Our assembly-line customers have people half squatting at cars, cabinets and white goods all day, with no room for a stool and no time to fetch one. I'd like us to make a wearable chair: an unpowered seat worn on the legs that lets someone sit down wherever they happen to stand, then get up and walk off with it on. We expect to sell 2,000 pairs a year.

It has to hold a wearer of 150 kg. The pair should weigh 1.6 kg, not counting the straps, because people will carry it for a whole shift. They need a low, a middle and a high sitting position, from thighs about level to thighs sloping at least 30 degrees, and they change it by hand without taking the thing off. The lower leg should adjust by at least 60 mm without tools, so that a shift can share a set. It must stay clear of the floor when they walk, grip smooth concrete when they sit, and go on over work trousers in about a minute. Expect sweat, dust and the odd knock against a bench.

Price it as decent trade equipment: mid-range, neither a gadget nor a medical device. We have a machine shop, a small sewing room and assembly benches, and we buy in castings, forgings, mouldings, sheet metal, welding, extrusions, composites, prints, springs, rubber and finishing as needed.

# The design

**What sitting does to one leg**

A 150 kg wearer puts 1,472 N on two seats, so each leg unit carries 736 N. The worst case is a load at the rear edge of the seat with the foot straight below it. With the longest leg setting this happens 296 mm behind the unit's knee, and the knee must hold 736 N × 0.296 m = 218 N·m. While walking the same joint must swing freely, so the support has to engage only at a chosen angle.

**Its own foot on the floor**

The load could go down through the wearer's shoe. That needs an ankle joint good for 736 N and a clamp for every kind of work boot. I give each unit its own foot instead, a 27 mm rubber ball that meets the floor alike at any lean. The price is that this foot must lift when the wearer stands.

Each unit is a thigh link under a seat, a strut behind the calf, and a telescopic foot. It hangs from a waist belt on one strap at the front of the thigh. A cuff holds the thigh, and a shell with a shin strap holds the calf.

**A prop instead of a locked knee**

A ratchet at the knee would have to fit the link's nose of 16 mm radius, where 218 N·m makes 13.6 kN on the teeth. A folding prop, pinned in the strut 57 mm from the knee, passes 54.7 mm from the knee's axis at the lowest setting: 218 / 0.0547 = 4.0 kN. The prop wins.

It is 142 mm long between axes, of I section, 10 mm deep and 12.6 mm wide, with 52 mm² of 7075-T6. That gives 77 MPa along the shank; the slotted tip is also bent and needs a test. Buckling in the plane of the linkage comes at π² × 71,000 × 304 / 142² = 10.6 kN.

The prop's tip follows a track under the thigh link. A 623 ball bearing would not survive 4 kN, so it only rolls while the wearer walks. A light spring holds it out of the tip. Under load it sinks, and the solid tip bears on the track and on a steel stop. The tip's axle runs above two lips in the link and can drop only 0.7 mm, so the prop stays captive even if its return spring breaks.

**Three seats from one stop**

The stop slides along the thigh link and has three places 20 mm apart, each worth 17 degrees of knee angle. With the strut leaning 23 degrees, the seat slopes 0, 17 or 34 degrees. Two lugs enter blind recesses in the link's web; the web's upper face is in tension and stays whole there. The lugs take 4.0 × cos 30° = 3.5 kN on 2 × 7.1 × 2.1 mm, or 116 MPa. They stand at the sides and leave the middle of the track smooth for the roller.

The stop's cradle overhangs the prop's tip, so load pushes the lugs further home. Magnets hold them there when unloaded. Pinching two tabs presses a small roller on the web and tips the lugs out. This works once the wearer has risen past the highest seat, when the prop's tip is clear of the stop.

**Thigh link, strut and knee**

Both links are 7075-T6, forged, milled and black anodised. Steel of the same section would weigh 2.8 times as much. At 4,000 of each a year a forging die is worth having; the channels are then milled.

The thigh link is 34 mm wide and 24 mm deep at the notches, with 3.4 mm walls and a 5 mm web. A sitter on the rear edge bends it by 102 N·m at a notch: 102,000 × 15.3 / 13,800 = 113 MPa at the walls' lower edges. The local rise at the notch roots needs a test.

The strut bends most at the prop's pivot: 736 N × 248 mm = 183 N·m. Its walls there are 3.5 mm thick and about 30 mm deep, less the pin's hole, which gives some 260 MPa in compression at the rear against a yield near 500. Its channel holds the folded prop and both springs.

The knee pin carries 3.5 kN. Only 2.7 mm of each strut wall backs its bush, so the pressure is 3,500 / (2 × 2.7 × 8) = 81 MPa. That is too much for plain nylon, and I use flanged PTFE-on-steel bushes, rated at about 250 MPa static. When the leg straightens, the thigh link's nose butts on a step in the strut, with a rubber pad to soften it.

**Leg length**

A 16 mm tube with a 2 mm wall slides in the strut. A spring button enters one of four holes 25 mm apart, for 425 to 500 mm from the knee's axis to the foot's tip. At 500 mm the tube bends at the strut's mouth by 736 × sin 35° × 130 mm = 55 N·m; over a section modulus of 275 mm³ that is 200 MPa. A guide screw in a blind slot stops the tube from turning or falling out.

**Getting the foot off the floor**

The calf shell rides on a slider with 100 mm of travel along the strut, and a hinged link joins the shell's lower half to the strut. A tension spring in the strut pulls on the link's heel. When the wearer stands, it draws the strut up along the calf. A foot that sags in mid-stride can trip the wearer, so this spring is sized for the jolt of a step and the friction of a dusty slider. It carries about 7 N of weight, and a jolt of 1 g makes that 14 N. With 1.6 mm wire the lift at the slider would be only 9 to 13 N. I use 2 mm wire, wound 12 mm wide. Seated, it is stretched 26 mm at 6.5 N/mm, about 170 N, and I estimate 17 to 23 N of lift. Friction helps to hold the foot up in a jolt, and may take 10 N when the foot has to rise again. The price is a harder tug at the calf, and hooks that bend at some 1,300 MPa and need an endurance test.

**Seat, shell and straps**

Seats, calf shells and their links are glass-filled nylon mouldings; 2,000 pairs a year pay for the moulds. The seat is ribbed and saddles the thigh link, with three screws from below, so none shows in its face. The shell's wings are thin enough to spring open round a thicker calf.

There are no cables or hoses, only webbing. The thigh and shin cuffs each consist of two hook-and-loop straps held at one end, so they open fully, and the belt and thighs have side-release buckles.

**Assembly and service**

1. Glue the magnets, screw on the seat, slide the stop in from the rear and pin its end stop.
2. Enter the prop's axle into its grooves at their front end.
3. Fit the foot and button to the tube, then strut, band and guide screw over it.
4. Join thigh link, prop and strut with two headed pins and clips. Hook in the prop's spring.
5. Add the calf link and its spring, the slider and the shell, then the straps.

The main pivots come apart by removing a clip and pressing out the pin.

**Check against the brief**

The model that follows still lacks the changes I ask for in the low seat and the weight. The first prevents falls, and the chair can't be released without it.

- 150 kg: to be tested. The sums leave a factor of about 1.9 in the strut; each unit gets a 1.1 kN proof load. Both are for a single, still load. Fatigue at the strut's pin hole, a hard sit-down and the strength of the nylon seats have to be worked out before release, then tried in a cycling test.
- 1.6 kg without straps: missed on the estimate, which is 1.67 kg with 7075 at 2.81 g/cm³, and about 1.83 kg with the harness. The first pair must be weighed. At least 75 g, and whatever the low seat's change adds, must come out. That is nearly a quarter of the seats and calf shells, which weigh 327 g together, so the links may have to give some of it. Whatever gets thinner then needs a load test.
- Three positions, level to 30 degrees: missed at the low one. The angles are there, 0, 17 and 34 degrees with the strut leaning 23 degrees. But in the low position, at the 450 mm leg setting, the foot then stands only about 190 mm behind the knee, under the front half of the seat, and the sitter may tip back. The stop's rearmost recesses must move further back, until the knee closes to 90 − 38 = 52 degrees there instead of 67. That shortens the prop's lever and lays the prop's return spring against its pivot pin, so the loads, the link's length and the spring's place have to be worked out again.
- Change by hand while worn: the model allows it, but only after rising past the highest seat, with the knee opened 51 degrees from the low seat against 34 there. The tabs stand just 7 mm below the link, so a trial must show that wearers can pinch and slide them by feel; if not, the tabs must grow.
- 60 mm of leg adjustment without tools: met, 75 mm.
- Clear of the floor when walking, and grip on concrete: to be tested. At the low estimate the spring keeps 17 − 10 = 7 N to raise 7 N of weight, with nothing to spare. The slider's friction must be measured, and the slider eased or the spring strengthened if it is that high.
- On in a minute: to be tested.
- Sweat, dust and knocks: to be tested.
- Mid-range price: not costed. Forged and milled links are the dear part; they and the moulds must be priced before any are ordered.

One trade-off and one open fault remain. The unit's knee sits behind the wearer's, so the seat slides down the thigh by an estimated 130 mm on rising, and the thigh cuff has to swing with it. The fault is in the low position: for a steady seat the foot should stand under its rear, with the strut leaning 38 degrees. With the present recesses the low seat then slopes 15 degrees, and weight further forward goes partly into the wearer's own legs. Moving the recesses, as above, has to cure the slope.

design.py (build123d, millimetres) builds the pieces and their assembly, and ends with product, the parts list, where each made piece names the folder of its shop programs. Its other words: bodies: what moves as one, the first standing still; joins: how the copies of a body hold; order: each copy with the way it comes from, and how far; show: about six seconds of the product at work; stands: false if it is held, hung or bolted down; mounted: what a wall, door or bench holds; along: threaded on before the wire is fixed; slings: cloth or cord fast to two bodies; in_place: wound, tied or threaded where it sits; carries: the load of its use; yearly: how many are made in a year; spec: the ratings, loads, sizes and flows of such a product; drives: what moves each axis. Part 1 of 3:

FILE: design.py
"""Wearable chairless chair: two passive leg units on a webbing harness, seated at the lowest setting."""
import math
from collections import namedtuple
from functools import cache

from build123d import *


Eye = namedtuple("Eye", "x y r")  # an outline runs round it, anticlockwise if r is positive

# ---- Pose and skeleton. Each link is drawn in its own XZ plane, with Y across.
LEG_SPLAY, LEG_CAMBER, SEAT_GAP = 7, 2, 1  # the seats meet at their rear inner corners; from there the thighs open and the feet stand out
SEAT_SLOPE = 15  # the foot then stands under the seat's rear, and the strut leans 38
KNEE_ANGLE = 67  # between track and lower strut at the lowest setting
KNEE_RANGE = 97  # the prop then just clears the knee pin
SETTING_STEP = 17  # of knee angle, from one notch to the next
HANGER_RANGE, HIP_RANGE = 65, 85  # each unit swings on its webbing with the wearer's thigh
LEG_LENGTH, LEG_LENGTHS = 450, (425, 450, 475, 500)  # knee pivot to foot tip
PROP_ARM, PROP_ARM_ANGLE, PROP_LENGTH = 57, 23, 142
LINK_LENGTH, LINK_OPEN = 98, 115
SHELL_LEAN = 12
SLIDER_TOP, SLIDER_STROKE, SLIDER_OFFSET = 45, 100, -8  # the stroke lifts the foot and draws the strut in to the calf
LEAD_IN, EDGE_R, RUN_OUT = 0.3, 1.5, 3
DRAFT, RIB_DRAFT, DIE_DRAFT, ROOT_R = 1, 0.6, 2, 0.6  # of mouldings, their ribs and bores, and die castings; the radius at a moulded root

# ---- Fasteners and other standard parts. Screws that go into metal get thread locker.
# Dowels are ISO 2338 m6 in H7 holes, 0.008 tight at most. They go in wet with retaining compound, which also keeps sweat out of the bores.
PIVOT_D, CALF_PIN_D, AXLE_D, HEEL_PIN_D = 8, 4, 3, 2.5
PIN_PLAY, DOWEL_PLAY, TIGHT = 0.04, 0.05, 0.02  # off a turned pin; on a hole that runs on a dowel; on the radius of a pressed bush or stem
COLLAR_D, COLLAR_TIGHT, COLLAR_LENGTH, COLLAR_SEAT = 8.5, 0.03, 3, 5  # pressed home under the head, so that knee pin and prop pin turn only in their bushes
PIVOT_BORE, PIVOT_SOLID = 4.5, 1  # these two pins are drilled from the head, this much less deep than their grip
MOULD_PLAY = 0.2  # on each face of a moulded piece, and on the diameter of a moulded eye
PIVOT_CLIP, CALF_CLIP = (6, 12, 0.7), (3.2, 7, 0.6)  # DIN 6799: groove, outside, thickness
PIVOT_HEAD, CALF_HEAD, PIN_TAIL = (11, 1.2), (7, 1.2), 1.5
TIP_BEARING, LEVER_BEARING = (3, 5.2, 10, 4), (3, 4.3, 7, 3)  # 623 and 683: bore, race, outside, width
BUSH_D, BUSH_LENGTH, BUSH_FLANGE = 10, 4.5, (15, 1)  # ISO 3547 flanged bush, PTFE on tinned steel, whose bore is 7.99 to 8.055 once pressed in
BUSH_CHAMFER = 0.8  # at the mouth of its seat, for the root of the flange
MAGNET_D, MAGNET_H, MAGNET_SEAT, MAGNET_DEPTH = 6, 2, 6.2, 2.1
FORMING_D, FORMING_PITCH, PILOT_D, CLEAR_D, SUNK_HEAD_D = 3, 1.3, 2.4, 3.4, 5.6  # countersunk thread-forming screws for plastics
SHORT_SCREW, LONG_SCREW, HEAD_SINK, TIP_ROOM = 12, 25, 0.1, 0.6

# ---- Thigh link: origin on the knee axis, X along the track
THIGH_W, THIGH_INSIDE, THIGH_MOUTH = 34, 27.2, 22
THIGH_TOP, TRACK, THIGH_BOTTOM = 41, 36, 17  # the walls are kept deep at the notches, where the link bends most
CHANNEL_END, THIGH_END = 284, 309  # a tapered tail runs on under the rear of the seat, inside its saddle
LIP_TOP, LIP_BOTTOM = 28.8, 27.2  # the axles of the prop's tip and of the selector are captive above the lips
GUIDE_TOP, GUIDE_W, GUIDE_R = 33, 17, 3.1  # ahead of the notches the track is just wide enough for the tip, and the grooves for its axle
NOSE_R, THIGH_ROOT_R, TRACK_START, WIDE_END, RECESS_END = 16, 4, 70, 77, 122
TIP_ENTRY = (73.5, 30.4)  # where the tip's axle passes the lips' front ends, 7 beyond its place at a straight knee
CROWN = ((107, THIGH_TOP, 500), (38, 34, 230))
THIGH_PROFILE = [Eye(0, 0, NOSE_R), (21, 0, 35), (57, THIGH_BOTTOM, 90), (186, THIGH_BOTTOM, 300), (258, 26.5, 150), (CHANNEL_END + 1, 26.5, 12),
                 (THIGH_END, 37, 2), (THIGH_END, THIGH_TOP, 2), *CROWN, (-2, 20.5, 52)]
NOSE_MOUTH, NOSE_LAND, NOSE_LAND_R = (-15, -25), (6, 18), 2  # when the knee is straight, the end of the nose's wall butts on a step of the strut
THIGH_CHANNEL = [NOSE_MOUTH, (WIDE_END, -25), (WIDE_END, TRACK, 6), (38, 31.5, 200), (-1, 18, 42), Eye(0, 0, 12.5)]
THIGH_RECESS = [(12, -1, 2.2), (56, 20.5, 90), (RECESS_END, 20.5, 3), (RECESS_END, 37.5, 3), (103, 37.5, 250),
                (38, 31, 200), (-3, 15, 2.2), (9, 9, 9)]
RECESS_DEPTH, RECESS_BEVEL = 1.5, 1
GROOVE_END_R = 8
TAIL_POCKETS = [(xs, ys, 3.2) for xs in ((203, 257), (263, 297)) for ys in ((4.3, 14.2), (-14.2, -4.3))]
TAIL_POCKET_DEPTH = 3.8  # under the seat, where the link bends least
END_PIN = (CHANNEL_END - 4, 32)
PLUG_D, PLUG_H, PLUG_HOLE, PLUG_STEM, PLUG_CORE, PLUG_PLAY = 25, 1.6, 4, 2.3, 1.6, 0.15  # a white cap, located by its stem

# ---- Selector: origin on the axis of the prop's sunk roller, X along the track
TIP_R, NOTCH_PITCH, NOTCHES = 5, 20, 3
CRADLE_R, CRADLE_ANGLE = 6, 20  # the cradle overhangs the tip, so that the load seats the lugs
STOP_W, STOP_FRONT, STOP_BOTTOM, STOP_SHOULDER, STOP_TAIL_BOTTOM = 16, 5, -3, 35, 1.4
STOP_WAISTS, STOP_WINDOWS = [(18, 11.4), (STOP_SHOULDER, 8.8)], [(xs, (-2.7, 2.7), 1.6) for xs in ((40, 63), (73, 83))]
LUG_X, LUG_Y, LUG_H, LUG_R, LUG_LEAD = (7, 14), (3.7, 10.8), 3.1, 3, 1
# The notches are blind, so that the face of the web, which is in tension, stays whole. Lugs let go up to 4 before one or 1 past it drop in
NOTCH_ENDS, NOTCH_Y, NOTCH_DEPTH, NOTCH_R, NOTCH_ROOT = (4, LUG_X[1]), (3.5, THIGH_MOUTH / 2), 3.3, 3.1, 1
WING_BOTTOM = 0.5
STOP_MAGNETS = (68, 68 + NOTCH_PITCH)  # their partners in the link lie behind the notches and the rollers' track
STOP_PIVOT, STOP_TAIL_R, CAPTIVE_AXLE = (100, -0.6), 3.2, 26
FIXED_TAB, TAB_END = (21, 23.2), -21
LEVER_SLOT, LEVER_SLOT_W = (11, 33), 7.4
LEVER_PIVOT, LEVER_ROLLER, LEVER_TIP = (27.5, 2.3), (16.5, 1.4), (34.5, -19.5)  # the lever's pin lands on the lips when the stop is tipped out
LEVER_W, LEVER_GAP, LEVER_HUB_R = 7, 3.2, 2.6
END_STOP_END, END_STOP_NUB = CHANNEL_END + 3, (3.5, 3)  # the nub's diameter and length
END_STOP_Z, END_STOP_WALL = (LIP_BOTTOM - 1, TRACK - MOULD_PLAY), 2.2

# ---- Prop: origin on its pivot, X toward the tip
PROP_W, PROP_WAIST_W, PROP_WAIST = 15.6, 12.6, (13, PROP_LENGTH - 21)  # widths
PROP_HUB_R, HEEL_ARM, HEEL_ANGLE, HEEL_R, HEEL_GAP, HEEL_FORK = 7, 13, 125, 2.8, 7.4, 4
PROP_POCKET, PROP_POCKET_W, PROP_WEB = (16, PROP_LENGTH - 30), 9, 1.8
TIP_GAP, TIP_FLOOR, ROLLER_LIFT, ROLLER_SINK = 8.4, PROP_LENGTH - 17, 1.2, 0.4
# The tip's cheeks run on past the roller, and bridge the axle's slots. A flat, sloped more than the prop ever rises, keeps them off the track
TIP_NOSE, TIP_FLAT, TIP_FLAT_ANGLE = 1.5, 4.1, 39
FORK_D, FORK_GAP, FORK_X, FORK_FLOOR, FORK_STEM = 8, 4.4, (-7.5, 3), -5.5, 15  # from the roller's axis
STEM_HOLE, STEM_HOLE_DEPTH = 3.1, 9

# ---- Strut: origin on the knee axis, X along it, Z to the rear. Its front face, at Z = 0, is the slider's rail.
STRUT_W, HEAD_R = 25, 10.5
STRUT_FRONT, STRUT_BACK, STRUT_END = 10.5, 31.5, 356
RAIL_X = (23, 212)
RAIL_GROOVE, RAIL_GROOVE_W, RAIL_GROOVE_DEPTH = 5, 4, 1.5
HEAD_INSIDE, STRUT_INSIDE, CHANNEL_X, CHANNEL_R = 18, 20, (72, 219), 6.5  # the walls are thicker from the knee to past the prop's pivot
WEB_X, WEB_T = (9.5, 137), 2
STEP_H, STEP_END = 4, 18  # the straight knee's stop, right across the head
BUFFER_X, BUFFER, BUFFER_ROOM, BUFFER_SEAT = 13.6, (4, 10, 3), 0.4, 2.4  # a rubber pad in the step is squeezed by a fifth before metal meets metal
FRONT_POCKET_X, FRONT_POCKET_W = (200, 256), 16.5  # it lightens the taper, and drains the bore
SHANK_X, SHANK_W, SHANK_R, SHANK_ROUND_X = 221, 21, 8, (276, 234)  # the slimmer part that holds the extension; its front and rear are rounded from here on
LINK_PIVOT, PROP_ANCHOR, SLIDER_ANCHOR = (157, 15), (134, 11), (68, 25)

# ---- Foot extension
TUBE_D, TUBE_WALL, TUBE_LENGTH, BORE_D, BORE_DEPTH = 16, 2, 164, 16.2, 140  # the bore runs through into the channel
BUTTON_D, BUTTON_HOLE, BUTTON_X = 7.9, 8, 16  # its plain shank bears on the whole wall of reamed holes, and its dome begins outside
BUTTON_PROUD, BUTTON_R, BUTTON_SPIGOT, BUTTON_HEAD = 3.3, 3, 2.5, (3.8, 0.6)
HAIRPIN_LENGTH, HAIRPIN_W, HAIRPIN_T, HAIRPIN_R, BUTTON_PRESS = 44, 6, 0.7, 3.2, 8.3  # the hairpin's leg bends by this angle
HAIRPIN_PRELOAD = 8  # degrees that it is formed wider than it sits
BARB_ROOT, BARB_TIP, BARB_RISE = 1.5, -3.7, 1.6  # from the button's axis: a ramp so flat that it passes the tube's bore together with the pressed button
BARB_HOLE, BARB_X = 5, BUTTON_X - 2  # small, as this wall of the tube is in tension
GUIDE_X, GUIDE_SLOT_W, OVERTRAVEL = 335, 2.7, 1.2  # the slot runs on past the end holes, so that the button alone takes the load
GUIDE_DEPTH, GUIDE_SCREW, GUIDE_PLAY = 1.2, 6, 0.2  # the slot is blind, so that the tube stays a closed section; the screw's length, and the room under its tip
BAND_X, BAND_W, BAND_DEPTH, BAND_R = (330, 358), 28, 27, 11
BAND_PAD_W, BAND_HOLE, BAND_SPOT = 4.2, 2.9, 5.5  # the screw draws the pad against the shank
FOOT_D, FOOT_NECK_D, FOOT_NECK = 27, 20, 17
CORE_NOSE_R, CORE_SEAT, CORE_STEM, CORE_BORE = 7.5, 12.2, 15, (10, 34)  # the rubber is vulcanised on to a core of the tube's diameter

# ---- Calf slider: origin on its pivot, X down the rail, Z toward the strut
SLIDER_LENGTH, SLIDER_INSIDE = 46, 25.4
CHEEK_T, CHEEK_Z, SHOE_X, SHOE_LENGTH, SHOE_PLAY = 3, (-6, 18), 15, 12, 0.3
POST_AT, POST_D, POST_SPIGOT, POST_CORE = (15.5, 3.7), 7, (4.6, 1), (3.5, 4.3)  # two like halves meet on posts, a spigot in a recess
CHEEK_RECESSES, CHEEK_RECESS_DEPTH = [((-18.5, 13), (-11.5, 13), 4), ((-5, 10), (5, 10), 7), ((11.5, 13), (18.5, 13), 4)], 1

# ---- Lower calf link: origin on its pivot in the strut, X toward the shell. It is a wedge both ways, hollow from below.
LINK_W, LINK_END_W, LINK_HUB_R, LINK_END_R = 19.6, 10.6, 9, 4.2
LINK_TAPER, LINK_FORK = (20, 90), 8
LINK_WALL, LINK_CELLS = 2, [(6.5, 33), (34.5, 60), (61.5, 88)]
CRANK_ARM, CRANK_R, CRANK_GAP, CRANK_FORK, CRANK_HOLE = 14.5, 4, 13, 4, 2.9  # the slider's spring pulls on the link's heel

# ---- Calf shell and upper connector: origin low on the shell's back, Z up the spine, the calf toward -X
BRACKET_EYE, BRACKET_R, BRACKET_W, BRACKET_FOOT, SPINE_RIB = (8, 10), 5, 4, 30, 2.5  # the lower link's lug stands on the spine's rib
CONNECTOR_Z, CONNECTOR_W, CONNECTOR_R = (90, 126), 25, 5.5
CONNECTOR_WALL, CONNECTOR_SOLE, CONNECTOR_SCREWS, BOSS_D = 2.4, 3, (99, 112), 6.4
CONNECTOR_KEY, CONNECTOR_KEY_H = (103, 108), 1.4  # on the shell, between the screws
SHELL_R, SHELL_T, STRAP_GAP = 53, 2.2, 3.2  # a folded strap leaves STRAP_GAP for the wall; the wings spring open round a thicker calf
SPINE_W, SPINE_BAND, SPINE_R, SPINE_TURN, WING_R = 2, 14, 48, 50, 39
SHELL_PANEL, SHELL_SKIN, SHELL_EDGE_R = (8, 78), 1.5, 0.5  # between the bands that carry the wings, the wall is thinner
SHELL_Z, SHELL_WAIST = (-42, 130), 60  # the wings above the waist stand wider than those below
WEBBING_W, WEBBING_T, SLOT_W, TURN_BACK = 25, 1, 4, 40
SEAM_GAP = 0.2  # between the layers of a sewn loop
YOKE_SLOT, UPPER_SLOT, LOWER_SLOT = (-61, 140, 130), (-86, 109, 180), (-60, -13, 133)  # x, z, the way the strap pulls
SHELL_PROFILE = [(5, SHELL_Z[0]), (5, SHELL_Z[1]), (-12, SHELL_Z[1], 20), (-45, 164, 9), (-94, 128, 9), (-94, 88, 8), (-70, 90, 14), (-38, 111, 20),
                 (-11, 88, 24), (-11, 30, 60), (-26, 5, 14), (-49, 8, 9), (-85, -25, 8), (-70, -38, 8), (-46, -27, 25), (-17, SHELL_Z[0], 25)]
WING_HOLES = [(-33, 120), (-33, 127), (-33, 134), (-38, -6), (-41, -17)]
LINER_T, LINER_WRAP, LINER_Z = 3, 30, (-37, 124)
PAD_FLAT, PAD_CORNER = 3, 5
SHIN_FRONT, SHIN_FRONT_Z, SHIN_LAP_X = -150, (56, 118), -112  # the two halves lap from side to side, and let out by 100
SHIN_PAD_T, SHIN_PAD_WRAP, SHIN_PAD_Z = 4, 60, (62, 114)

# ---- Seat, in the thigh link's frame; the right one has its outer edge toward +Y
SEAT_X, SEAT_INNER, SEAT_OUTER, SEAT_TOP = (128, 313), -56, 69, 50
SEAT_SECTION = [(-80, SEAT_TOP + 8), (-22, SEAT_TOP, 240), (22, SEAT_TOP, 220), (52, SEAT_TOP + 4, 42), (88, SEAT_TOP + 28)]  # its outer edge turns up
SEAT_ROLL_X, SEAT_ROLL_R = 292, 60  # its rear edge rolls down
SEAT_HEEL_R, SEAT_EDGE_R = 14, 3
SEAT_PLAN = [(SEAT_X[0], -6, 110), (SEAT_X[0] + 6, SEAT_INNER, 36), (SEAT_X[1], SEAT_INNER, SEAT_HEEL_R), (SEAT_X[1], 14, 200), (SEAT_X[1] - 4, SEAT_OUTER, 30),
             (200, SEAT_OUTER, 120), (SEAT_X[0] + 5, 38, 40)]
SEAT_T, SEAT_DEPTH, SEAT_RIB = 2.1, 6, 1.5  # plate, rim and the tips of the ribs
RIB_ROOT, RIB_ENDS, SADDLE_W = 34, (-44, 56), THIGH_W + 0.5  # ribs and saddle reach down the link's sides to this height, where the wings bend most
SEAT_RIBS, SEAT_HOLE_ROWS, SEAT_HOLE_D = range(160, 301, 20), range(155, 296, 10), 4
SEAT_SCREWS = (200, 240, 280)  # from below, through the link's web into bosses
STRAP_BAR, STRAP_SLOT_W = 7, 2.5
THIGH_STRAP_W, THIGH_STRAP_OUTER, THIGH_STRAP_INNER = 35, 240, 190
TIE_X, TIE_SPAN, TIE_SLOT_W = 286, 22, 6

# ---- Harness, in the thigh link's frame. Shin wraps and thigh straps are loop-faced, and the hook straps close on to them.
JUNCTION = (108, 166)  # where the straps meet on top of the thigh
# The unit's knee lies behind the wearer's, so the seat slides down the thigh as the leg straightens, and the slanting cuff swings square.
# The cuff is drawn at its shortest, 450 round. Its doubled end lets out 120 and its lap 80: 650 round, with 50 of each lap left.
THIGH_OUTSIDE, THIGH_INSIDE_Y, THIGH_WIDEST = (96, 58), (-72, -42), 126
STRAP_RISE, STRAP_SLANT, STRAP_FOLD_Z = 66, (70, 163), 85.5  # the heights at which the cuff leaves the seat, between which it slants, and of the fold under its hook strap
YOKE_REACH, KNEECAP_RISE, THIGH_KINK, ADJUSTER_X = 154, 32, -35, 56
YOKE_TAIL, HOOK_TAPE, KNEE_STRAP_TAIL = 100, 50, 36  # webbing to let out, and the tape that holds the yoke's end
BUCKLE_W, BUCKLE_T, BUCKLE_BAR, BUCKLE_MOUTH = 33, 9, 24, 10
BELT_FRONT, BELT_TILT, BELT_KINK = (112, 219), -9, 50
BELT_HALF_W, BELT_DEPTH, BELT_CORNERS, BELT_TAIL_X = 150, 250, (60, 100), 80  # the tails let it out from 950 to 1250 round
# Seated, the strap from thigh to belt lies folded in the crease of the hip; standing, it hangs straight and carries the unit.
CREASE_X, HANGER_SEAM, HANGER_DROP = 185, 15, 20
GLIDE_LENGTH = 13

# ---- Springs: wire, outside, active coils, free length
# The prop's gives 13 to 27 N, and keeps the captive tip from rattling. The slider's gives 54 to 168 N at the link's heel, which
# lifts the 7 N of strut, thigh link and seat through the whole stroke and draws the strut in to the calf.
PROP_SPRING, SLIDER_SPRING, TIP_SPRING = (0.9, 6.3, 51, 55), (2, 12, 25, 65), (0.4, 4.4, 7, 13)
HOOK_RISE = 0.35  # from a pin to the coil that hooks on it, in wire diameters


def polar(r, angle, about=(0, 0)):
    return about[0] + r * math.cos(math.radians(angle)), about[1] + r * math.sin(math.radians(angle))


def heading(a, b):
    return math.degrees(math.atan2(b[1] - a[1], b[0] - a[0]))


def swing(x, z, angle=0):
    """A frame at x, z whose X axis is raised by angle."""
    return Pos(x, 0, z) * Rot(0, -angle, 0)


def seen(frame, x=0, z=0):
    """A point of a frame, as x and z of the frame that carries it."""
    point = (frame * Pos(x, 0, z)).position
    return point.X, point.Z


def across(x, z, y=0, toward=1):
    """The place of a round part whose axis runs across the leg."""
    return Pos(x, y, z) * Rot(-90 * toward, 0, 0)


# ---- The linkage, worked out in the thigh link's frame
TUBE_Z = (STRUT_FRONT + STRUT_BACK) / 2
FOOT_X = LEG_LENGTH - FOOT_D / 2
TUBE_TOP = FOOT_X - FOOT_NECK - TUBE_LENGTH
LOCK_HOLES = [TUBE_TOP + BUTTON_X + length - LEG_LENGTH for length in LEG_LENGTHS]
BUTTON_AT = TUBE_TOP + BUTTON_X + (BUTTON_HOLE - BUTTON_D) / 2
EXTENSION_RANGE = [LEG_LENGTHS[0] - LEG_LENGTH - OVERTRAVEL, LEG_LENGTHS[-1] - LEG_LENGTH + OVERTRAVEL]
GUIDE_SLOT = [GUIDE_X - TUBE_TOP - travel for travel in EXTENSION_RANGE[::-1]]
GUIDE_FLOOR = TUBE_D / 2 - GUIDE_DEPTH
GUIDE_SEAT = GUIDE_FLOOR + GUIDE_PLAY + GUIDE_SCREW
PROP_PIVOT, HEEL, CRANK = polar(PROP_ARM, PROP_ARM_ANGLE), polar(HEEL_ARM, HEEL_ANGLE), (-CRANK_ARM, 0)
STRUT = swing(0, 0, -KNEE_ANGLE)
PROP_RISE, PROP_RISE_STRAIGHT = (math.degrees(math.asin((TRACK - TIP_R - polar(PROP_ARM, PROP_ARM_ANGLE - KNEE_ANGLE - knee)[1]) / PROP_LENGTH))
                                 for knee in (0, KNEE_RANGE))
PROP_RANGE = KNEE_RANGE + PROP_RISE_STRAIGHT - PROP_RISE
PROP = swing(*seen(STRUT, *PROP_PIVOT), PROP_RISE)
TIP = seen(PROP, PROP_LENGTH)
STOP = swing(*TIP)
NOTCH_X = [TIP[0] - k * NOTCH_PITCH for k in range(NOTCHES)]
LINK_MAGNETS = [TIP[0] + STOP_MAGNETS[1] - k * NOTCH_PITCH for k in range(NOTCHES + 1)]
SLIDER = STRUT * swing(SLIDER_TOP, SLIDER_OFFSET)
LINK = STRUT * swing(*LINK_PIVOT, -LINK_OPEN)
SHELL = swing(*seen(LINK, LINK_LENGTH), SHELL_LEAN - SEAT_SLOPE) * swing(*BRACKET_EYE).inverse()
LOCK = STRUT * swing(BUTTON_AT, TUBE_Z) * Rot(180, 0, 0)  # the button faces the rear, clear of the folded shell
CONNECTOR_EYE = seen(SHELL.inverse() * SLIDER)
PLUG = swing((CROWN[0][0] + CROWN[1][0]) / 2, (CROWN[0][1] + CROWN[1][1]) / 2, heading(CROWN[1], CROWN[0]))
NOSE_STOP = swing(0, 0, -90 - KNEE_ANGLE - KNEE_RANGE)
NOSE_LAND_W = THIGH_INSIDE - 0.1
GUIDE_END = NOTCH_X[-1] + NOTCH_ENDS[0]
STOP_TILT = math.degrees((TIP[1] + LEVER_PIVOT[1] - AXLE_D / 2 - LIP_TOP) / (STOP_PIVOT[0] - LEVER_PIVOT[0]))
STOP_TIPPED = swing(*STOP_PIVOT, STOP_TILT) * swing(*STOP_PIVOT).inverse()
STOP_TRAVEL = (NOTCHES - 1) * NOTCH_PITCH + seen(STOP_TIPPED, LUG_X[0], TIP_R + LUG_H - LUG_LEAD)[0] - NOTCH_ENDS[0]
LEVER_LIFT = TIP_R - seen(STOP_TIPPED, *LEVER_ROLLER)[1] - LEVER_BEARING[2] / 2
LEVER_RANGE = math.degrees(math.asin(LEVER_LIFT / math.dist(LEVER_PIVOT, LEVER_ROLLER)))
PROP_SPRING_ENDS = seen(PROP, *HEEL), seen(STRUT, *PROP_ANCHOR)
PROP_SPRING_LENGTH = math.dist(*PROP_SPRING_ENDS) - (HEEL_PIN_D + AXLE_D) / 2 - 2 * HOOK_RISE * PROP_SPRING[0]
PROP_SPRING_AT = swing(*PROP_SPRING_ENDS[0], heading(*PROP_SPRING_ENDS) - 90) * Pos(0, 0, HEEL_PIN_D / 2 + HOOK_RISE * PROP_SPRING[0])
SLIDER_SPRING_ENDS = seen(LINK, *CRANK), seen(STRUT, *SLIDER_ANCHOR)
SLIDER_SPRING_LENGTH = math.dist(*SLIDER_SPRING_ENDS) - AXLE_D - 2 * HOOK_RISE * SLIDER_SPRING[0]
SLIDER_SPRING_AT = swing(*SLIDER_SPRING_ENDS[0], heading(*SLIDER_SPRING_ENDS) - 90) * Pos(0, 0, AXLE_D / 2 + HOOK_RISE * SLIDER_SPRING[0])
TIP_SPRING_LENGTH = PROP_LENGTH + FORK_X[0] - TIP_FLOOR
SHOE_Z, SLIDER_W = RAIL_GROOVE - SLIDER_OFFSET, SLIDER_INSIDE + 2 * CHEEK_T
UPPER_WING = SHELL_R + WEBBING_T + STRAP_GAP  # the shin wrap passes outside the lower wings and inside the upper
FOLD_R = (STRAP_GAP + WEBBING_T) / 2
LOOP_R = (3 * WEBBING_T + SEAM_GAP) / 2  # a hanger's loop takes the belt and its tail
SEAT_HEEL = Pos(SEAT_X[1] - SEAT_HEEL_R, 0, SEAT_TOP)
SPLAYS = [SEAT_HEEL * Pos(0, way * SEAT_GAP / 2, 0) * Rot(0, 0, -way * LEG_SPLAY) * Rot(way * LEG_CAMBER, 0, 0) * Pos(0, -way * SEAT_INNER, 0) * SEAT_HEEL.inverse()
          for way in (-1, 1)]
KNEE_HEIGHT = FOOT_D / 2 - seen(swing(0, 0, SEAT_SLOPE) * SPLAYS[1] * STRUT, FOOT_X, TUBE_Z)[1]
PAIR = swing(0, KNEE_HEIGHT, SEAT_SLOPE)
LEGS = [PAIR * splay for splay in SPLAYS]  # left, right
# Beside its buckle the belt sweeps back, so that it lies square to each hanger.
BELT_FACE = Plane(LEGS[1] * swing(*BELT_FRONT, BELT_TILT))
BELT_SWEEP = math.tan(math.asin(-BELT_FACE.x_dir.Y))
BELT = (swing(BELT_FACE.origin.X, BELT_FACE.origin.Z, heading((0, 0), (BELT_FACE.x_dir.X, BELT_FACE.x_dir.Z)))
        * Pos((BELT_KINK - BELT_FACE.origin.Y) * BELT_SWEEP, 0, -BELT_FACE.y_dir.Z * WEBBING_W / 2))
BELT_HALF = [(0, BELT_KINK, BELT_CORNERS[0]), ((BELT_HALF_W - BELT_KINK) * BELT_SWEEP, BELT_HALF_W, BELT_CORNERS[0]), (BELT_DEPTH, BELT_HALF_W, BELT_CORNERS[1])]


# ---- Sketch helpers
def course(points, closed=True):
    """Lines and tangent arcs through corners (x, y), rounded corners (x, y, r) and eyes."""
    count, runs = len(points), []
    for a, b in zip(points, points[1:] + points[:closed]):
        ra, rb = (p.r if isinstance(p, Eye) else 0 for p in (a, b))
        way = heading(a, b) - math.degrees(math.asin((rb - ra) / math.dist(a[:2], b[:2])))
        runs.append([Vector(polar(ra, way - 90, a)), Vector(polar(rb, way - 90, b)), Vector(polar(1, way))])
    arcs = {}
    for k in range(count) if closed else range(1, count - 1):
        before, after = runs[k - 1], runs[k]
        if len(points[k]) == 3:
            if not isinstance(points[k], Eye):
                back = points[k][2] * math.tan(math.radians(before[2].get_angle(after[2])) / 2)
                before[1], after[0] = before[1] - before[2] * back, after[0] + after[2] * back
            arcs[k] = [Edge.make_tangent_arc(before[1], before[2], after[0])]
    return [edge for k, run in enumerate(runs) for edge in arcs.get(k, []) + [Edge.make_line(*run[:2])]]


def upward(face):
    return face if face.normal_at().Z > 0 else -face


def outline(points):
    return upward(Face(Wire(course(points))))


def oblong(xs, ys, r=0):
    return outline([(x, y, r)[:2 + bool(r)] for x, y in ((xs[0], ys[0]), (xs[1], ys[0]), (xs[1], ys[1]), (xs[0], ys[1]))])


def slot(a, b, width):
    return outline([Eye(*a, width / 2), Eye(*b, width / 2)])


def disc(centre, d):
    return Pos(*centre) * Face(Wire.make_circle(d / 2))


def span(width, middle=0):
    return middle - width / 2, middle + width / 2


def beside(points, off):
    """The edges of an open course, moved to its left."""
    edges = []
    for edge in course(points, closed=False):
        a, m, b = (edge @ t + Vector(0, 0, off).cross(edge % t) for t in (0, 0.5, 1))
        edges.append(Edge.make_line(a, b) if edge.geom_type == GeomType.LINE else Edge.make_three_point_arc(a, m, b))
    return edges


def alongside(points, off):
    """The corners of an open course, moved to its left."""
    ways, corners = [heading(a, b) for a, b in zip(points, points[1:])], []
    for point, before, after in zip(points, ways[:1] + ways, ways + ways[-1:]):
        turn = (after - before + 180) % 360 - 180
        corner = polar(off / math.cos(math.radians(turn / 2)), before + turn / 2 + 90, point)
        corners.append((*corner, *(r - off * math.copysign(1, turn) for r in point[2:] if turn)))
    return corners


def ribbon(points, thickness=WEBBING_T):
    """The edge view of a strap whose middle follows an open course."""
    sides = [beside(points, off) for off in span(thickness)]
    ends = [Edge.make_line(sides[0][k] @ t, sides[1][k] @ t) for k, t in ((0, 0), (-1, 1))]
    return upward(Face(Wire(sides[0] + sides[1] + ends)))


def wrapped(plane, points, window, thickness=WEBBING_T):
    """Cloth or sheet that is wrapped along a course and cut to what lies inside a solid."""
    sheet = Shell.extrude(plane * Wire(beside(points, -thickness / 2)), plane.z_dir * 400)
    return Solid.thicken(Shell(sheet.intersect(window).faces()), thickness)


def side(y=0):
    return Plane.XZ.offset(-y)


def level(z=0):
    return Plane.XY.offset(z)


def drafted(profile, amount, taper, both=False):
    """An extrusion whose walls lean in by a draft angle, or out if that is negative."""
    bodies = []
    for face in profile.faces():
        for way in (1, -1)[:1 + both]:
            pull = face.normal_at() * way * amount
            body = Solid.extrude(face, pull)
            walls = body.faces().filter_by(lambda wall: abs(wall.normal_at().dot(face.normal_at())) < 0.5)
            bodies.append(body.draft(walls, Plane(face.center(), z_dir=pull), taper))
    return Part() + bodies


def sharp_edges(body):
    """The edges at which two faces meet at an angle."""
    normals = {}
    for face in body.faces():
        for edge in face.edges():
            normals.setdefault(edge, []).append(face.normal_at(edge @ 0.5))
    return [edge for edge, pair in normals.items() if pair[0].dot(pair[-1]) < 0.99]


def trough(points, width, root):
    """The room of a channel whose floor follows an outline, with rounded roots. Its first edge is the open side."""
    with BuildPart() as room:
        extrude(side() * outline(points), width / 2, both=True)
        rims = room.edges().filter_by(Plane.XZ)
        fillet([e for e in rims if abs(e.center().Z - points[0][1]) > 0.01], root)
    return room.part


def opening(depth, draft=RIB_DRAFT):
    return depth * math.tan(math.radians(draft))


def cross_hole(at, d, width, draft=0, lead=LEAD_IN):
    """The room of a hole across a link, with a lead-in at both faces. A long moulded one opens from its middle."""
    half = width / 2
    r, waist = d / 2 + opening(half, draft), [(d / 2, 0)] if draft else []
    with BuildPart() as room:
        revolve(outline([(0, -half), (r + lead, -half), (r, lead - half), *waist, (r, half - lead), (r + lead, half), (0, half)]), Axis.Y)
    return Pos(at[0], 0, at[1]) * room.part


def sunk_hole(depth, draft=0):
    """The room for a countersunk screw, from a little above its head down to a depth."""
    r, rim = CLEAR_D / 2, SUNK_HEAD_D / 2
    with BuildPart() as room:
        revolve(side() * outline([(0, -depth), (r - opening(depth, draft), -depth), (r, r - rim), (rim + 1, 1), (0, 1)]), Axis.Z)
    return room.part


def cored_hole(d, depth):
    """The room of a moulded blind hole, which has its size half way down."""
    return drafted(disc((0, 0), d + opening(depth)), -depth, RIB_DRAFT)


# ---- Thigh
NOTCH_POCKETS = [([x + end for end in NOTCH_ENDS], sorted(way * y for y in NOTCH_Y), NOTCH_R) for x in NOTCH_X for way in (-1, 1)]
# The channel's steps, from its mouth up: start, width, corner and roof. The last one's front end is the selector's stop.
CHANNEL_STEPS = [(WIDE_END - 13, THIGH_INSIDE, 6.5, LIP_BOTTOM), (WIDE_END - 10, THIGH_MOUTH, 6.5, GUIDE_TOP),
                 (TRACK_START, GUIDE_W, GUIDE_R, TRACK), (GUIDE_END, THIGH_MOUTH, NOTCH_R, TRACK)]
GROOVES = [(WIDE_END - 13, GUIDE_TOP), (NOTCH_X[-1] + LUG_X[1], TRACK)]  # start and roof
SEAT_SCREW_HEADS = [swing(x, TRACK + HEAD_SINK, 180) for x in SEAT_SCREWS]


def make_thigh_link():
    with BuildPart() as notches:
        extrude([level(TRACK) * oblong(*pocket) for pocket in NOTCH_POCKETS], NOTCH_DEPTH)
        fillet(notches.edges().group_by(Axis.Z)[-1], NOTCH_ROOT)
    with BuildPart() as link:
        extrude(side() * outline(THIGH_PROFILE), THIGH_W / 2, both=True)
        fillet(link.edges().filter_by(Plane.XZ), EDGE_R)
        for y in span(THIGH_W):
            extrude(side(y) * outline(THIGH_RECESS), RECESS_DEPTH, both=True, mode=Mode.SUBTRACT)
        flanks = link.faces().filter_by(Plane.XZ).sort_by(Axis.Y)
        chamfer([edge for flank in (flanks[0], flanks[-1]) for edge in flank.inner_wires()[0].edges()], RECESS_BEVEL)
        add(trough(THIGH_CHANNEL, THIGH_INSIDE, THIGH_ROOT_R), mode=Mode.SUBTRACT)
        for start, width, corner, roof in CHANNEL_STEPS:
            extrude(level(roof) * oblong((start, THIGH_END + 20), span(width), corner), -roof, mode=Mode.SUBTRACT)
        for start, roof in GROOVES:
            extrude(level(LIP_TOP) * oblong((start, THIGH_END + 20), span(THIGH_INSIDE), GROOVE_END_R), roof - LIP_TOP, mode=Mode.SUBTRACT)
        extrude(NOSE_STOP * oblong((-NOSE_R, STEP_H), span(NOSE_LAND_W), NOSE_LAND_R), NOSE_LAND[1], mode=Mode.SUBTRACT)
        add(notches.part, mode=Mode.SUBTRACT)
        for pocket in TAIL_POCKETS:
            extrude(level(THIGH_TOP) * oblong(*pocket), -TAIL_POCKET_DEPTH, mode=Mode.SUBTRACT)
        with Locations(*[swing(x, TRACK, 180) for x in LINK_MAGNETS]):
            Hole(MAGNET_SEAT / 2, MAGNET_DEPTH)
        add([head * sunk_hole(THIGH_TOP - TRACK) for head in SEAT_SCREW_HEADS], mode=Mode.SUBTRACT)
        with Locations(PLUG):
            Hole(PLUG_HOLE / 2, 5)
        add([cross_hole((0, 0), PIVOT_D, THIGH_W), cross_hole(END_PIN, AXLE_D, THIGH_W)], mode=Mode.SUBTRACT)
        with Locations(across(0, 0, THIGH_W / 2)):
            CounterSinkHole(COLLAR_D / 2, COLLAR_D / 2 + LEAD_IN, COLLAR_SEAT, 90)
    return link.part


def seat_height(y, depth=0):
    section = Wire(beside(SEAT_SECTION, -depth))
    return section.closest_points(Edge.make_line((y, 0), (y, 2 * SEAT_TOP)))[0].Y


def under_seat(depth):
    """All that lies more than a depth below the seat's face."""
    section = alongside(SEAT_SECTION, -depth)
    face = Plane.YZ.offset(SEAT_ROLL_X) * outline([*section, (section[-1][0], 0), (section[0][0], 0)])
    with BuildPart() as body:
        extrude(face, -SEAT_ROLL_X)
        revolve(face, Axis((SEAT_ROLL_X, 0, SEAT_TOP - SEAT_ROLL_R), (0, 1, 0)), 90)
    return body.part


def seat_room(wall):
    """What lies a wall inside the seat's face and rim; it runs on below the rim."""
    with BuildPart() as room:
        with BuildSketch(level(RIB_ROOT - 2), mode=Mode.PRIVATE) as plan:
            add(outline(SEAT_PLAN))
            if wall:
                offset(amount=-wall)
        add(drafted(plan.sketch, 40, DRAFT))
        add(under_seat(wall), mode=Mode.INTERSECT)
    return room.part


def seat_body():
    with BuildPart() as body:
        add(seat_room(0))
        flanks = body.faces().filter_by(lambda face: abs(face.normal_at().Z) < 0.1)
        fillet(flanks.edges().filter_by(lambda edge: edge.bounding_box().min.Z > RIB_ROOT), SEAT_EDGE_R)
    return body.part


def seat_cells():
    """The hollows between the rim, the cross ribs with their bosses, and the saddle's walls."""
    with BuildSketch(level(RIB_ROOT - 2)) as ribs:
        add([oblong(span(SEAT_RIB, x), span(3 * SEAT_OUTER)) for x in SEAT_RIBS])
        add([oblong(SEAT_X, span(SEAT_RIB, y)) for y in span(SADDLE_W + SEAT_RIB)])
        add([disc((x, 0), BOSS_D) for x in SEAT_SCREWS])
    with BuildPart() as cells:
        add(seat_room(SEAT_T))
        add(drafted(ribs.sketch, 35, -RIB_DRAFT), mode=Mode.SUBTRACT)
    return [cell.fillet(SEAT_EDGE_R - SEAT_T, [edge for edge in sharp_edges(cell) if edge.center().Z > RIB_ROOT]) for cell in cells.solids()]


def seat_slots():
    """Two for the thigh strap, and one for the tie, which lies square to the wearer."""
    tie = (SPLAYS[1].inverse() * Pos(TIE_X, (TIE_SPAN + TIE_SLOT_W) / 2, SEAT_TOP)).position
    with BuildSketch(level(STRAP_RISE)) as slots:
        with Locations((THIGH_STRAP_OUTER, SEAT_OUTER - STRAP_BAR - STRAP_SLOT_W / 2), (THIGH_STRAP_INNER, SEAT_INNER + STRAP_BAR + STRAP_SLOT_W / 2)):
            RectangleRounded(THIGH_STRAP_W + 1.5, STRAP_SLOT_W, ROOT_R)
        with Locations(Location((tie.X, tie.Y), LEG_SPLAY)):
            RectangleRounded(WEBBING_W + 1.5, TIE_SLOT_W, ROOT_R)
    return drafted(slots.sketch, RIB_ROOT - 1 - STRAP_RISE, -RIB_DRAFT)


def seat_holes():
    rows = list(SEAT_HOLE_ROWS)
    holes = [(x, y) for x in rows for y in (-10, 10)] + [(x + 5, y) for x in rows[1::2] for y in (-25, 25)] + [(x + 5, 0) for x in rows[1::2]]
    return holes + [(x, 37) for x in rows[2::2]] + [(x, 47) for x in rows[3::2]] + [(x, -35) for x in rows[2:-3:2]] + [(rows[0] - 5, y) for y in (-25, 25)]


@cache
def make_right_seat():
    """A ribbed moulding. The cross ribs bear on the thigh link, between the two walls of a saddle, and run out toward the rim."""
    root, cells = SADDLE_W / 2 + SEAT_RIB + 2, seat_cells()
    inner, outer = ((y, seat_height(y, SEAT_DEPTH - 1)) for y in RIB_ENDS)
    with BuildPart() as keel:
        extrude(Plane.YZ * outline([inner, (-root, RIB_ROOT), (root, RIB_ROOT), outer]), SEAT_X[1])
        extrude(side() * outline([(SEAT_X[0], SEAT_TOP), (SEAT_RIBS[0] - 4, RIB_ROOT), (SEAT_RIBS[-1] + 2, RIB_ROOT), (SEAT_X[1], SEAT_TOP)]),
                SEAT_OUTER, both=True, mode=Mode.INTERSECT)
        add(seat_room(SEAT_T + 1.5), mode=Mode.INTERSECT)
        add(drafted(level(RIB_ROOT - 2) * oblong(SEAT_X, span(SADDLE_W)), THIGH_TOP - RIB_ROOT + 2, RIB_DRAFT), mode=Mode.SUBTRACT)
    with BuildPart() as seat:
        add(seat_body())
        add(under_seat(SEAT_DEPTH), mode=Mode.SUBTRACT)
        add(keel.part)
        add(cells, mode=Mode.SUBTRACT)
        add(seat_slots(), mode=Mode.SUBTRACT)
        with BuildSketch(level(RIB_ROOT)):
            with Locations(*seat_holes()):
                Circle(SEAT_HOLE_D / 2)
        extrude(amount=40, mode=Mode.SUBTRACT)
        with Locations(*[swing(x, THIGH_TOP, 180) for x in SEAT_SCREWS]):
            Hole(PILOT_D / 2, TRACK + HEAD_SINK + SHORT_SCREW + TIP_ROOM - THIGH_TOP)
    return seat.part


def make_left_seat():
    return mirror(make_right_seat(), Plane.XZ)


def make_plug():
    r = (PLUG_HOLE - PLUG_PLAY) / 2
    with BuildPart() as plug:
        revolve(side() * outline([(0, -PLUG_STEM), (r, -PLUG_STEM, LEAD_IN), (r, 0), (PLUG_D / 2, 0), (PLUG_D / 2, PLUG_H, ROOT_R), (0, PLUG_H)]), Axis.Z)
        add(swing(0, -PLUG_STEM, 180) * cored_hole(PLUG_CORE, PLUG_STEM), mode=Mode.SUBTRACT)
    return plug.part


END_STOP_PLAN = (TIP[0] + STOP_PIVOT[0] + STOP_TAIL_R + MOULD_PLAY, END_STOP_END), span(THIGH_MOUTH - 2 * MOULD_PLAY)


def end_stop_hollow():
    (x0, x1), (y0, y1), wall = *END_STOP_PLAN, END_STOP_WALL
    with BuildPart() as hollow:
        add(drafted(level(END_STOP_Z[0] + wall) * oblong((x0 + wall, x1 - wall), (y0 + wall, y1 - wall), 1.2), 10, -DRAFT))
        fillet(hollow.edges().group_by(Axis.Z)[0], 1)
    return hollow.part


def make_end_stop():
    middle = sum(END_STOP_Z) / 2
    with BuildPart() as block:
        add(drafted(level(middle) * oblong(*END_STOP_PLAN, 2), END_STOP_Z[1] - middle, DRAFT, both=True))
        fillet(block.edges().group_by(Axis.Z)[0], EDGE_R)
        with BuildSketch(Plane.YZ.offset(END_STOP_END + END_STOP_NUB[1])):
            with Locations((0, middle)):
                Circle(END_STOP_NUB[0] / 2)
        extrude(amount=-END_STOP_NUB[1] - 1)
        add([end_stop_hollow(), cross_hole(END_PIN, AXLE_D + MOULD_PLAY, THIGH_MOUTH - 2 * MOULD_PLAY)], mode=Mode.SUBTRACT)
    return block.part


# ---- Selector
LUGS = [(LUG_X, sorted(way * y for y in LUG_Y), LUG_R) for way in (-1, 1)]


def stop_casting():
    profile = [(STOP_FRONT, STOP_BOTTOM), (FIXED_TAB[0], STOP_BOTTOM, 3.2), (FIXED_TAB[0], TAB_END, 1), (FIXED_TAB[1], TAB_END, 1),
               (FIXED_TAB[1], STOP_BOTTOM, 3.2), (STOP_SHOULDER - 3, STOP_BOTTOM, 3), (STOP_SHOULDER + 3, STOP_TAIL_BOTTOM, 4),
               (STOP_PIVOT[0] - 4.5, STOP_TAIL_BOTTOM, 3.2), Eye(*STOP_PIVOT, STOP_TAIL_R), (STOP_PIVOT[0] - 0.5, TIP_R, 2), (STOP_FRONT, TIP_R)]
    with BuildPart() as stop:
        extrude(side() * outline(profile), STOP_W / 2, both=True)
        with BuildSketch():
            add([oblong((x, STOP_PIVOT[0] + 10), span(10, way * (width / 2 + 5))) for x, width in STOP_WAISTS for way in (-1, 1)])
        extrude(amount=1 - TAB_END, both=True, mode=Mode.SUBTRACT)
        with BuildSketch(side()):
            with Locations(polar(TIP_R - CRADLE_R, CRADLE_ANGLE, polar(TIP_NOSE, PROP_RISE))):
                Circle(CRADLE_R)
        extrude(amount=STOP_W, both=True, mode=Mode.SUBTRACT)
        # wings, which the lips guide when the stop is tipped out, and the lugs on top of them
        extrude(level(WING_BOTTOM) * oblong(LUG_X, span(2 * LUG_Y[1]), LUG_R), TIP_R - WING_BOTTOM)
        extrude([level(TIP_R) * oblong(*lug) for lug in LUGS], LUG_H)
        fillet(stop.edges().group_by(Axis.Z)[-1], LUG_LEAD)
        for plan in ((LEVER_SLOT, span(LEVER_SLOT_W), 1.6), *STOP_WINDOWS):
            extrude(level(TIP_R) * oblong(*plan), STOP_BOTTOM - TIP_R - 0.5, mode=Mode.SUBTRACT)
        with Locations(*[(x, 0, TIP_R) for x in STOP_MAGNETS]):
            Hole(MAGNET_SEAT / 2, MAGNET_DEPTH)
    return stop.part


def make_stop_body():
    with BuildPart() as stop:
        add(stop_casting())
        add([cross_hole(at, AXLE_D, width) for at, (_, width) in zip((LEVER_PIVOT, STOP_PIVOT), STOP_WAISTS)], mode=Mode.SUBTRACT)
    return stop.part


def lever_gap():
    """The roller's room, which opens toward the front by the draft."""
    end, flare = LEVER_ROLLER[0] + 5, 40 * math.tan(math.radians(DIE_DRAFT))
    half = [(end - 40, LEVER_GAP / 2 + flare), (end, LEVER_GAP / 2, 1.3)]
    with BuildPart() as gap:
        extrude(outline(half + [(p[0], -p[1], *p[2:]) for p in half[::-1]]), 8, both=True)
    return gap.part


def lever_casting():
    x, z = LEVER_PIVOT
    profile = [Eye(*LEVER_ROLLER, 2.8), (x - 0.5, z - 3, 1.6), Eye(*LEVER_TIP, 1.3), (x + 2.6, z - 3.5, 2), Eye(x, z, LEVER_HUB_R)]
    with BuildPart() as lever:
        add(drafted(side() * outline(profile), LEVER_W / 2, DIE_DRAFT, both=True))
        add(lever_gap(), mode=Mode.SUBTRACT)
    return lever.part


def make_release_lever():
    with BuildPart() as lever:
        add(lever_casting())
        add([cross_hole(LEVER_PIVOT, AXLE_D + DOWEL_PLAY, LEVER_W), cross_hole(LEVER_ROLLER, AXLE_D, LEVER_W)], mode=Mode.SUBTRACT)
    return lever.part


# ---- Prop
TIP_FLAT_END = polar(TIP_FLAT, -TIP_FLAT_ANGLE, polar(TIP_R, 90 - TIP_FLAT_ANGLE, (PROP_LENGTH, 0)))
PROP_PROFILE = [Eye(0, 0, PROP_HUB_R), (16, -TIP_R, 20), Eye(PROP_LENGTH + TIP_NOSE, 0, TIP_R), TIP_FLAT_END, Eye(PROP_LENGTH, 0, TIP_R),
                (5.2, TIP_R, 6), Eye(*HEEL, HEEL_R)]

def make_prop():
    with BuildPart() as prop:
        extrude(side() * outline(PROP_PROFILE), PROP_W / 2, both=True)
        for way in (-1, 1):
            extrude(oblong(PROP_WAIST, span(20, way * (PROP_WAIST_W / 2 + 10)), RUN_OUT), 10, both=True, mode=Mode.SUBTRACT)
            extrude(level(way * PROP_WEB / 2) * oblong(PROP_POCKET, span(PROP_POCKET_W), 3.5), way * 10, mode=Mode.SUBTRACT)
        extrude(slot((-20, 0), (HEEL_FORK, 0), HEEL_GAP), 20, both=True, mode=Mode.SUBTRACT)
        extrude(oblong((TIP_FLOOR, PROP_LENGTH + 20), span(TIP_GAP), 2.1), 10, both=True, mode=Mode.SUBTRACT)
        extrude(side() * slot((PROP_LENGTH - ROLLER_SINK, 0), (PROP_LENGTH + ROLLER_LIFT, 0), STEM_HOLE), PROP_W, both=True, mode=Mode.SUBTRACT)
        with Locations(swing(TIP_FLOOR, 0, -90)):
            Hole(STEM_HOLE / 2, STEM_HOLE_DEPTH)
        add([cross_hole((0, 0), BUSH_D, PROP_W, lead=BUSH_CHAMFER), cross_hole(HEEL, HEEL_PIN_D, PROP_W)], mode=Mode.SUBTRACT)
    return prop.part


FORK_PROFILE = [(FORK_X[0] - FORK_STEM, 0), (FORK_X[0] - FORK_STEM, AXLE_D / 2 - LEAD_IN), (FORK_X[0] - FORK_STEM + LEAD_IN, AXLE_D / 2),
                (FORK_X[0], AXLE_D / 2), (FORK_X[0], FORK_D / 2), (FORK_X[1], FORK_D / 2), (FORK_X[1], 0)]


def make_roller_fork():
    with BuildPart() as fork:
        revolve(outline(FORK_PROFILE), Axis.X)
        extrude(oblong((FORK_FLOOR, 10), span(FORK_GAP)), FORK_D, both=True, mode=Mode.SUBTRACT)
        add(cross_hole((0, 0), AXLE_D, FORK_D), mode=Mode.SUBTRACT)
    return fork.part


# ---- Strut
STRUT_PROFILE = [Eye(0, 0, HEAD_R), (HEAD_R - 0.6, -STEP_H, 2.1), (STEP_END, -STEP_H, 2), (RAIL_X[0], 0, 9), (RAIL_X[1], 0, 20), (264, STRUT_FRONT, 40), (STRUT_END, STRUT_FRONT),
                 (STRUT_END, STRUT_BACK), (218, STRUT_BACK, 30), (194, 36, 20), (100, 36, 500), (28, 26.5, 140), (1, 14, 25)]
HEAD_CHANNEL, LONG_CHANNEL = ((-30, 100), span(HEAD_INSIDE)), (CHANNEL_X, span(STRUT_INSIDE), CHANNEL_R)
HEAD_FORK, LINK_OPENING = ((-30, WEB_X[0]), span(HEAD_INSIDE), 3.5), ((WEB_X[1], CHANNEL_X[1]), span(STRUT_INSIDE), CHANNEL_R)
FRONT_POCKET = (FRONT_POCKET_X, span(FRONT_POCKET_W), CHANNEL_R)
BUFFER_POCKET = (span(BUFFER[0] + BUFFER_ROOM, BUFFER_X), span(BUFFER[1] + 3 * BUFFER_ROOM), 1.6)
RAIL_GROOVE_ENDS = [(SLIDER_TOP + a, RAIL_GROOVE) for a in span(SLIDER_STROKE + 2 * SHOE_X + SHOE_LENGTH - RAIL_GROOVE_W, SLIDER_STROKE / 2)]
STRUT_HOLES = [((0, 0), BUSH_D, BUSH_CHAMFER), (PROP_PIVOT, PIVOT_D, LEAD_IN), (LINK_PIVOT, CALF_PIN_D, LEAD_IN),
               (PROP_ANCHOR, AXLE_D, LEAD_IN), (SLIDER_ANCHOR, AXLE_D, LEAD_IN)]


def rounding(way, out):
    """What rounding takes off one edge of the shank, with the cutter's run-out about the Y axis."""
    with BuildSketch(Plane.YZ) as section:
        add(oblong(sorted((0, -way * SHANK_R)), sorted((-out, -out * (SHANK_R + 1)))))
        with Locations((-way * SHANK_R, -out * (SHANK_R + 1))):
            Circle(SHANK_R, mode=Mode.SUBTRACT)
        add(oblong(sorted((way, -way * SHANK_R)), sorted((0, -out))))
        add(oblong(sorted((way, 0)), sorted((0, -out * (SHANK_R + 1)))))
    with BuildPart() as waste:
        extrude(section.sketch, STRUT_END - SHANK_X, dir=(1, 0, 0))
        revolve(section.sketch, Axis((0, 0, 0), (0, out, 0)), 90)
    return waste.part


def make_strut():
    with BuildPart() as strut:
        extrude(side() * outline(STRUT_PROFILE), STRUT_W / 2, both=True)
        fillet([e for e in strut.edges().filter_by(Plane.XZ) if e.center().X < STRUT_END - 1], EDGE_R)
        for way in (-1, 1):
            extrude(level(-10) * oblong((SHANK_X, STRUT_END + 10), span(20, way * (SHANK_W / 2 + 10)), (STRUT_W - SHANK_W) / 2), 50, mode=Mode.SUBTRACT)
            for x, z, out in zip(SHANK_ROUND_X, (STRUT_FRONT, STRUT_BACK), (-1, 1)):
                add(Pos(x, way * SHANK_W / 2, z + out) * rounding(way, out), mode=Mode.SUBTRACT)
        # a channel, open to the rear, holds the folded prop and both springs; the calf link swings out through its web
        for plan in (HEAD_CHANNEL, LONG_CHANNEL):
            extrude(level(WEB_T) * oblong(*plan), 50, mode=Mode.SUBTRACT)
        for plan in (HEAD_FORK, LINK_OPENING):
            extrude(level(WEB_T) * oblong(*plan), -20, mode=Mode.SUBTRACT)
        extrude(level(STRUT_FRONT) * oblong(*FRONT_POCKET), -20, mode=Mode.SUBTRACT)
        extrude(level(-STEP_H) * oblong(*BUFFER_POCKET), BUFFER_SEAT, mode=Mode.SUBTRACT)
        for y in span(STRUT_W):
            extrude(side(y) * slot(*RAIL_GROOVE_ENDS, RAIL_GROOVE_W), RAIL_GROOVE_DEPTH, both=True, mode=Mode.SUBTRACT)
        add([cross_hole(at, d, STRUT_W, lead=lead) for at, d, lead in STRUT_HOLES], mode=Mode.SUBTRACT)
        with Locations(across(*PROP_PIVOT, STRUT_W / 2)):
            CounterSinkHole(COLLAR_D / 2, COLLAR_D / 2 + LEAD_IN, COLLAR_SEAT, 90)
        with Locations(swing(STRUT_END, TUBE_Z, -90)):
            CounterSinkHole(BORE_D / 2, BORE_D / 2 + 0.5, BORE_DEPTH, 90)
        with Locations(*[(x, 0, STRUT_BACK) for x in LOCK_HOLES]):
            CounterSinkHole(BUTTON_HOLE / 2, BUTTON_HOLE / 2 + LEAD_IN, 6, 90)
        with Locations(across(GUIDE_X, TUBE_Z, SHANK_W / 2)):
            Hole(1.25, 7)  # M2.5
    return strut.part


def make_knee_buffer():
    with BuildPart() as buffer:
        extrude(oblong(span(BUFFER[0]), span(BUFFER[1]), 1.2), BUFFER[2])
    return buffer.part


def make_extension_tube():
    with BuildPart() as tube:
        with BuildSketch(Plane.YZ):
            Circle(TUBE_D / 2)
            Circle(TUBE_D / 2 - TUBE_WALL, mode=Mode.SUBTRACT)
        extrude(amount=TUBE_LENGTH)
        chamfer(tube.edges().filter_by(GeomType.CIRCLE).group_by(SortBy.RADIUS)[-1].sort_by(Axis.X)[0], 0.5)
        with BuildSketch():
            with Locations((BUTTON_X, 0)):
                Circle(BUTTON_HOLE / 2)
        extrude(amount=TUBE_D, mode=Mode.SUBTRACT)
        extrude(disc((BARB_X, 0), BARB_HOLE), -TUBE_D, mode=Mode.SUBTRACT)
        extrude(side(GUIDE_FLOOR) * slot((GUIDE_SLOT[0], 0), (GUIDE_SLOT[1], 0), GUIDE_SLOT_W), -TUBE_D, mode=Mode.SUBTRACT)
        with Locations(swing(TUBE_LENGTH, 0, -90)):
            CounterSinkHole(CORE_SEAT / 2, CORE_SEAT / 2 + LEAD_IN, CORE_STEM + 2, 90)
    return tube.part


HAIRPIN_Z = math.sqrt((TUBE_D / 2 - TUBE_WALL) ** 2 - (HAIRPIN_W / 2) ** 2)  # where the strip's edges bear in the tube
BUTTON_LENGTH = STRUT_BACK - TUBE_Z + BUTTON_PROUD - HAIRPIN_Z


def make_lock_spring():
    """A hairpin: one leg carries the button, the other ends in a barb that catches in the tube's far hole."""
    z = HAIRPIN_Z - HAIRPIN_T / 2
    bend = [(HAIRPIN_LENGTH, way * (HAIRPIN_R + 0.5), HAIRPIN_R) for way in (-1, 1)]
    path = [(-6, -z), (7, -z, 5), *bend, (7, z, 5), (BARB_ROOT, z, HAIRPIN_R), (BARB_TIP, z + BARB_RISE)]
    with BuildPart() as hairpin:
        extrude(side() * ribbon(path, HAIRPIN_T), HAIRPIN_W / 2, both=True)
        for way in (-1, 1):
            extrude(oblong((-6, 3), span(HAIRPIN_W, way * 0.75 * HAIRPIN_W), 0.5), TUBE_D, mode=Mode.SUBTRACT)
        with Locations((0, 0, -HAIRPIN_Z)):
            Hole(BUTTON_SPIGOT / 2 + 0.05, 2 * HAIRPIN_T)
    return hairpin.part


def make_lock_button(head=BUTTON_HEAD):
    """Its spigot is peened over the hairpin. A thumb presses it in while the tube enters the strut."""
    with BuildPart() as button:
        revolve(side() * outline([(0, -BUTTON_LENGTH), (BUTTON_D / 2, -BUTTON_LENGTH, BUTTON_R), (BUTTON_D / 2, 0), (0, 0)]), Axis.Z)
        with BuildSketch():
            Circle(BUTTON_SPIGOT / 2)
        extrude(amount=HAIRPIN_T)
        with BuildSketch(level(HAIRPIN_T)):
            Circle(head[0] / 2)
        extrude(amount=head[1])
    return button.part


def band_bore():
    with BuildPart() as bore:
        floor = oblong(span(SHANK_W + 2 * MOULD_PLAY), span(STRUT_BACK - STRUT_FRONT + 2 * MOULD_PLAY), SHANK_R)
        add(drafted(Plane.YZ.offset(STRUT_END) * floor, BAND_X[0] - STRUT_END, -RIB_DRAFT))
        pad = [(BAND_X[0], SHANK_W / 2 + 0.6), (BAND_X[0] + 2, SHANK_W / 2), (STRUT_END, SHANK_W / 2), (STRUT_END, SHANK_W), (BAND_X[0], SHANK_W)]
        extrude(outline(pad), BAND_PAD_W / 2, both=True, mode=Mode.SUBTRACT)
    return bore.part


def make_band():
    with BuildPart() as band:
        add(drafted(Plane.YZ.offset(BAND_X[0]) * oblong(span(BAND_W), span(BAND_DEPTH), BAND_R), BAND_X[1] - BAND_X[0], RIB_DRAFT))
        fillet(band.edges().filter_by(Plane.YZ), 1)
        add(band_bore(), mode=Mode.SUBTRACT)
        with Locations(swing(BAND_X[1], 0, -90)):
            CounterSinkHole(TUBE_D / 2 + 0.5, TUBE_D / 2 + 1, 5, 90)
        with Locations(across(GUIDE_X, 0, BAND_W / 2)):
            CounterBoreHole(BAND_HOLE / 2, BAND_SPOT / 2, BAND_W / 2 - GUIDE_SEAT, 5)
    return band.part


STEM_R = (CORE_SEAT + 2 * TIGHT) / 2
CORE_PROFILE = [(0, -TUBE_D / 2), (TUBE_D / 2, -TUBE_D / 2, CORE_NOSE_R), (TUBE_D / 2, FOOT_NECK), (STEM_R, FOOT_NECK),
                (STEM_R, FOOT_NECK + CORE_STEM - 1), (STEM_R - LEAD_IN, FOOT_NECK + CORE_STEM), (0, FOOT_NECK + CORE_STEM)]


def make_foot_core():
    """It reaches past the middle of the ball. Its stem is pressed into the tube up to the shoulder."""
    with BuildPart() as core:
        revolve(side() * outline(CORE_PROFILE), Axis.Z)
        with Locations((0, 0, FOOT_NECK + CORE_STEM)):
            Hole(CORE_BORE[0] / 2, CORE_BORE[1])
    return core.part


def make_foot():
    with BuildPart() as foot:
        with BuildSketch(Plane.XZ) as section:
            Circle(FOOT_D / 2)
            add(oblong(span(FOOT_NECK_D), (0, FOOT_NECK)))
            fillet(section.vertices().filter_by_position(Axis.Y, 1, FOOT_NECK - 1), 4)
            fillet(section.vertices().group_by(Axis.Y)[-1], 0.8)
            split(bisect_by=Plane.YZ)
            add(outline(CORE_PROFILE), mode=Mode.SUBTRACT)
        revolve(axis=Axis.Z)
    return foot.part


# ---- Calf linkage
EYE_D = CALF_PIN_D + MOULD_PLAY
CHEEK_SCREW_HEAD = across(-POST_AT[0], POST_AT[1], HEAD_SINK - CHEEK_T, -1)
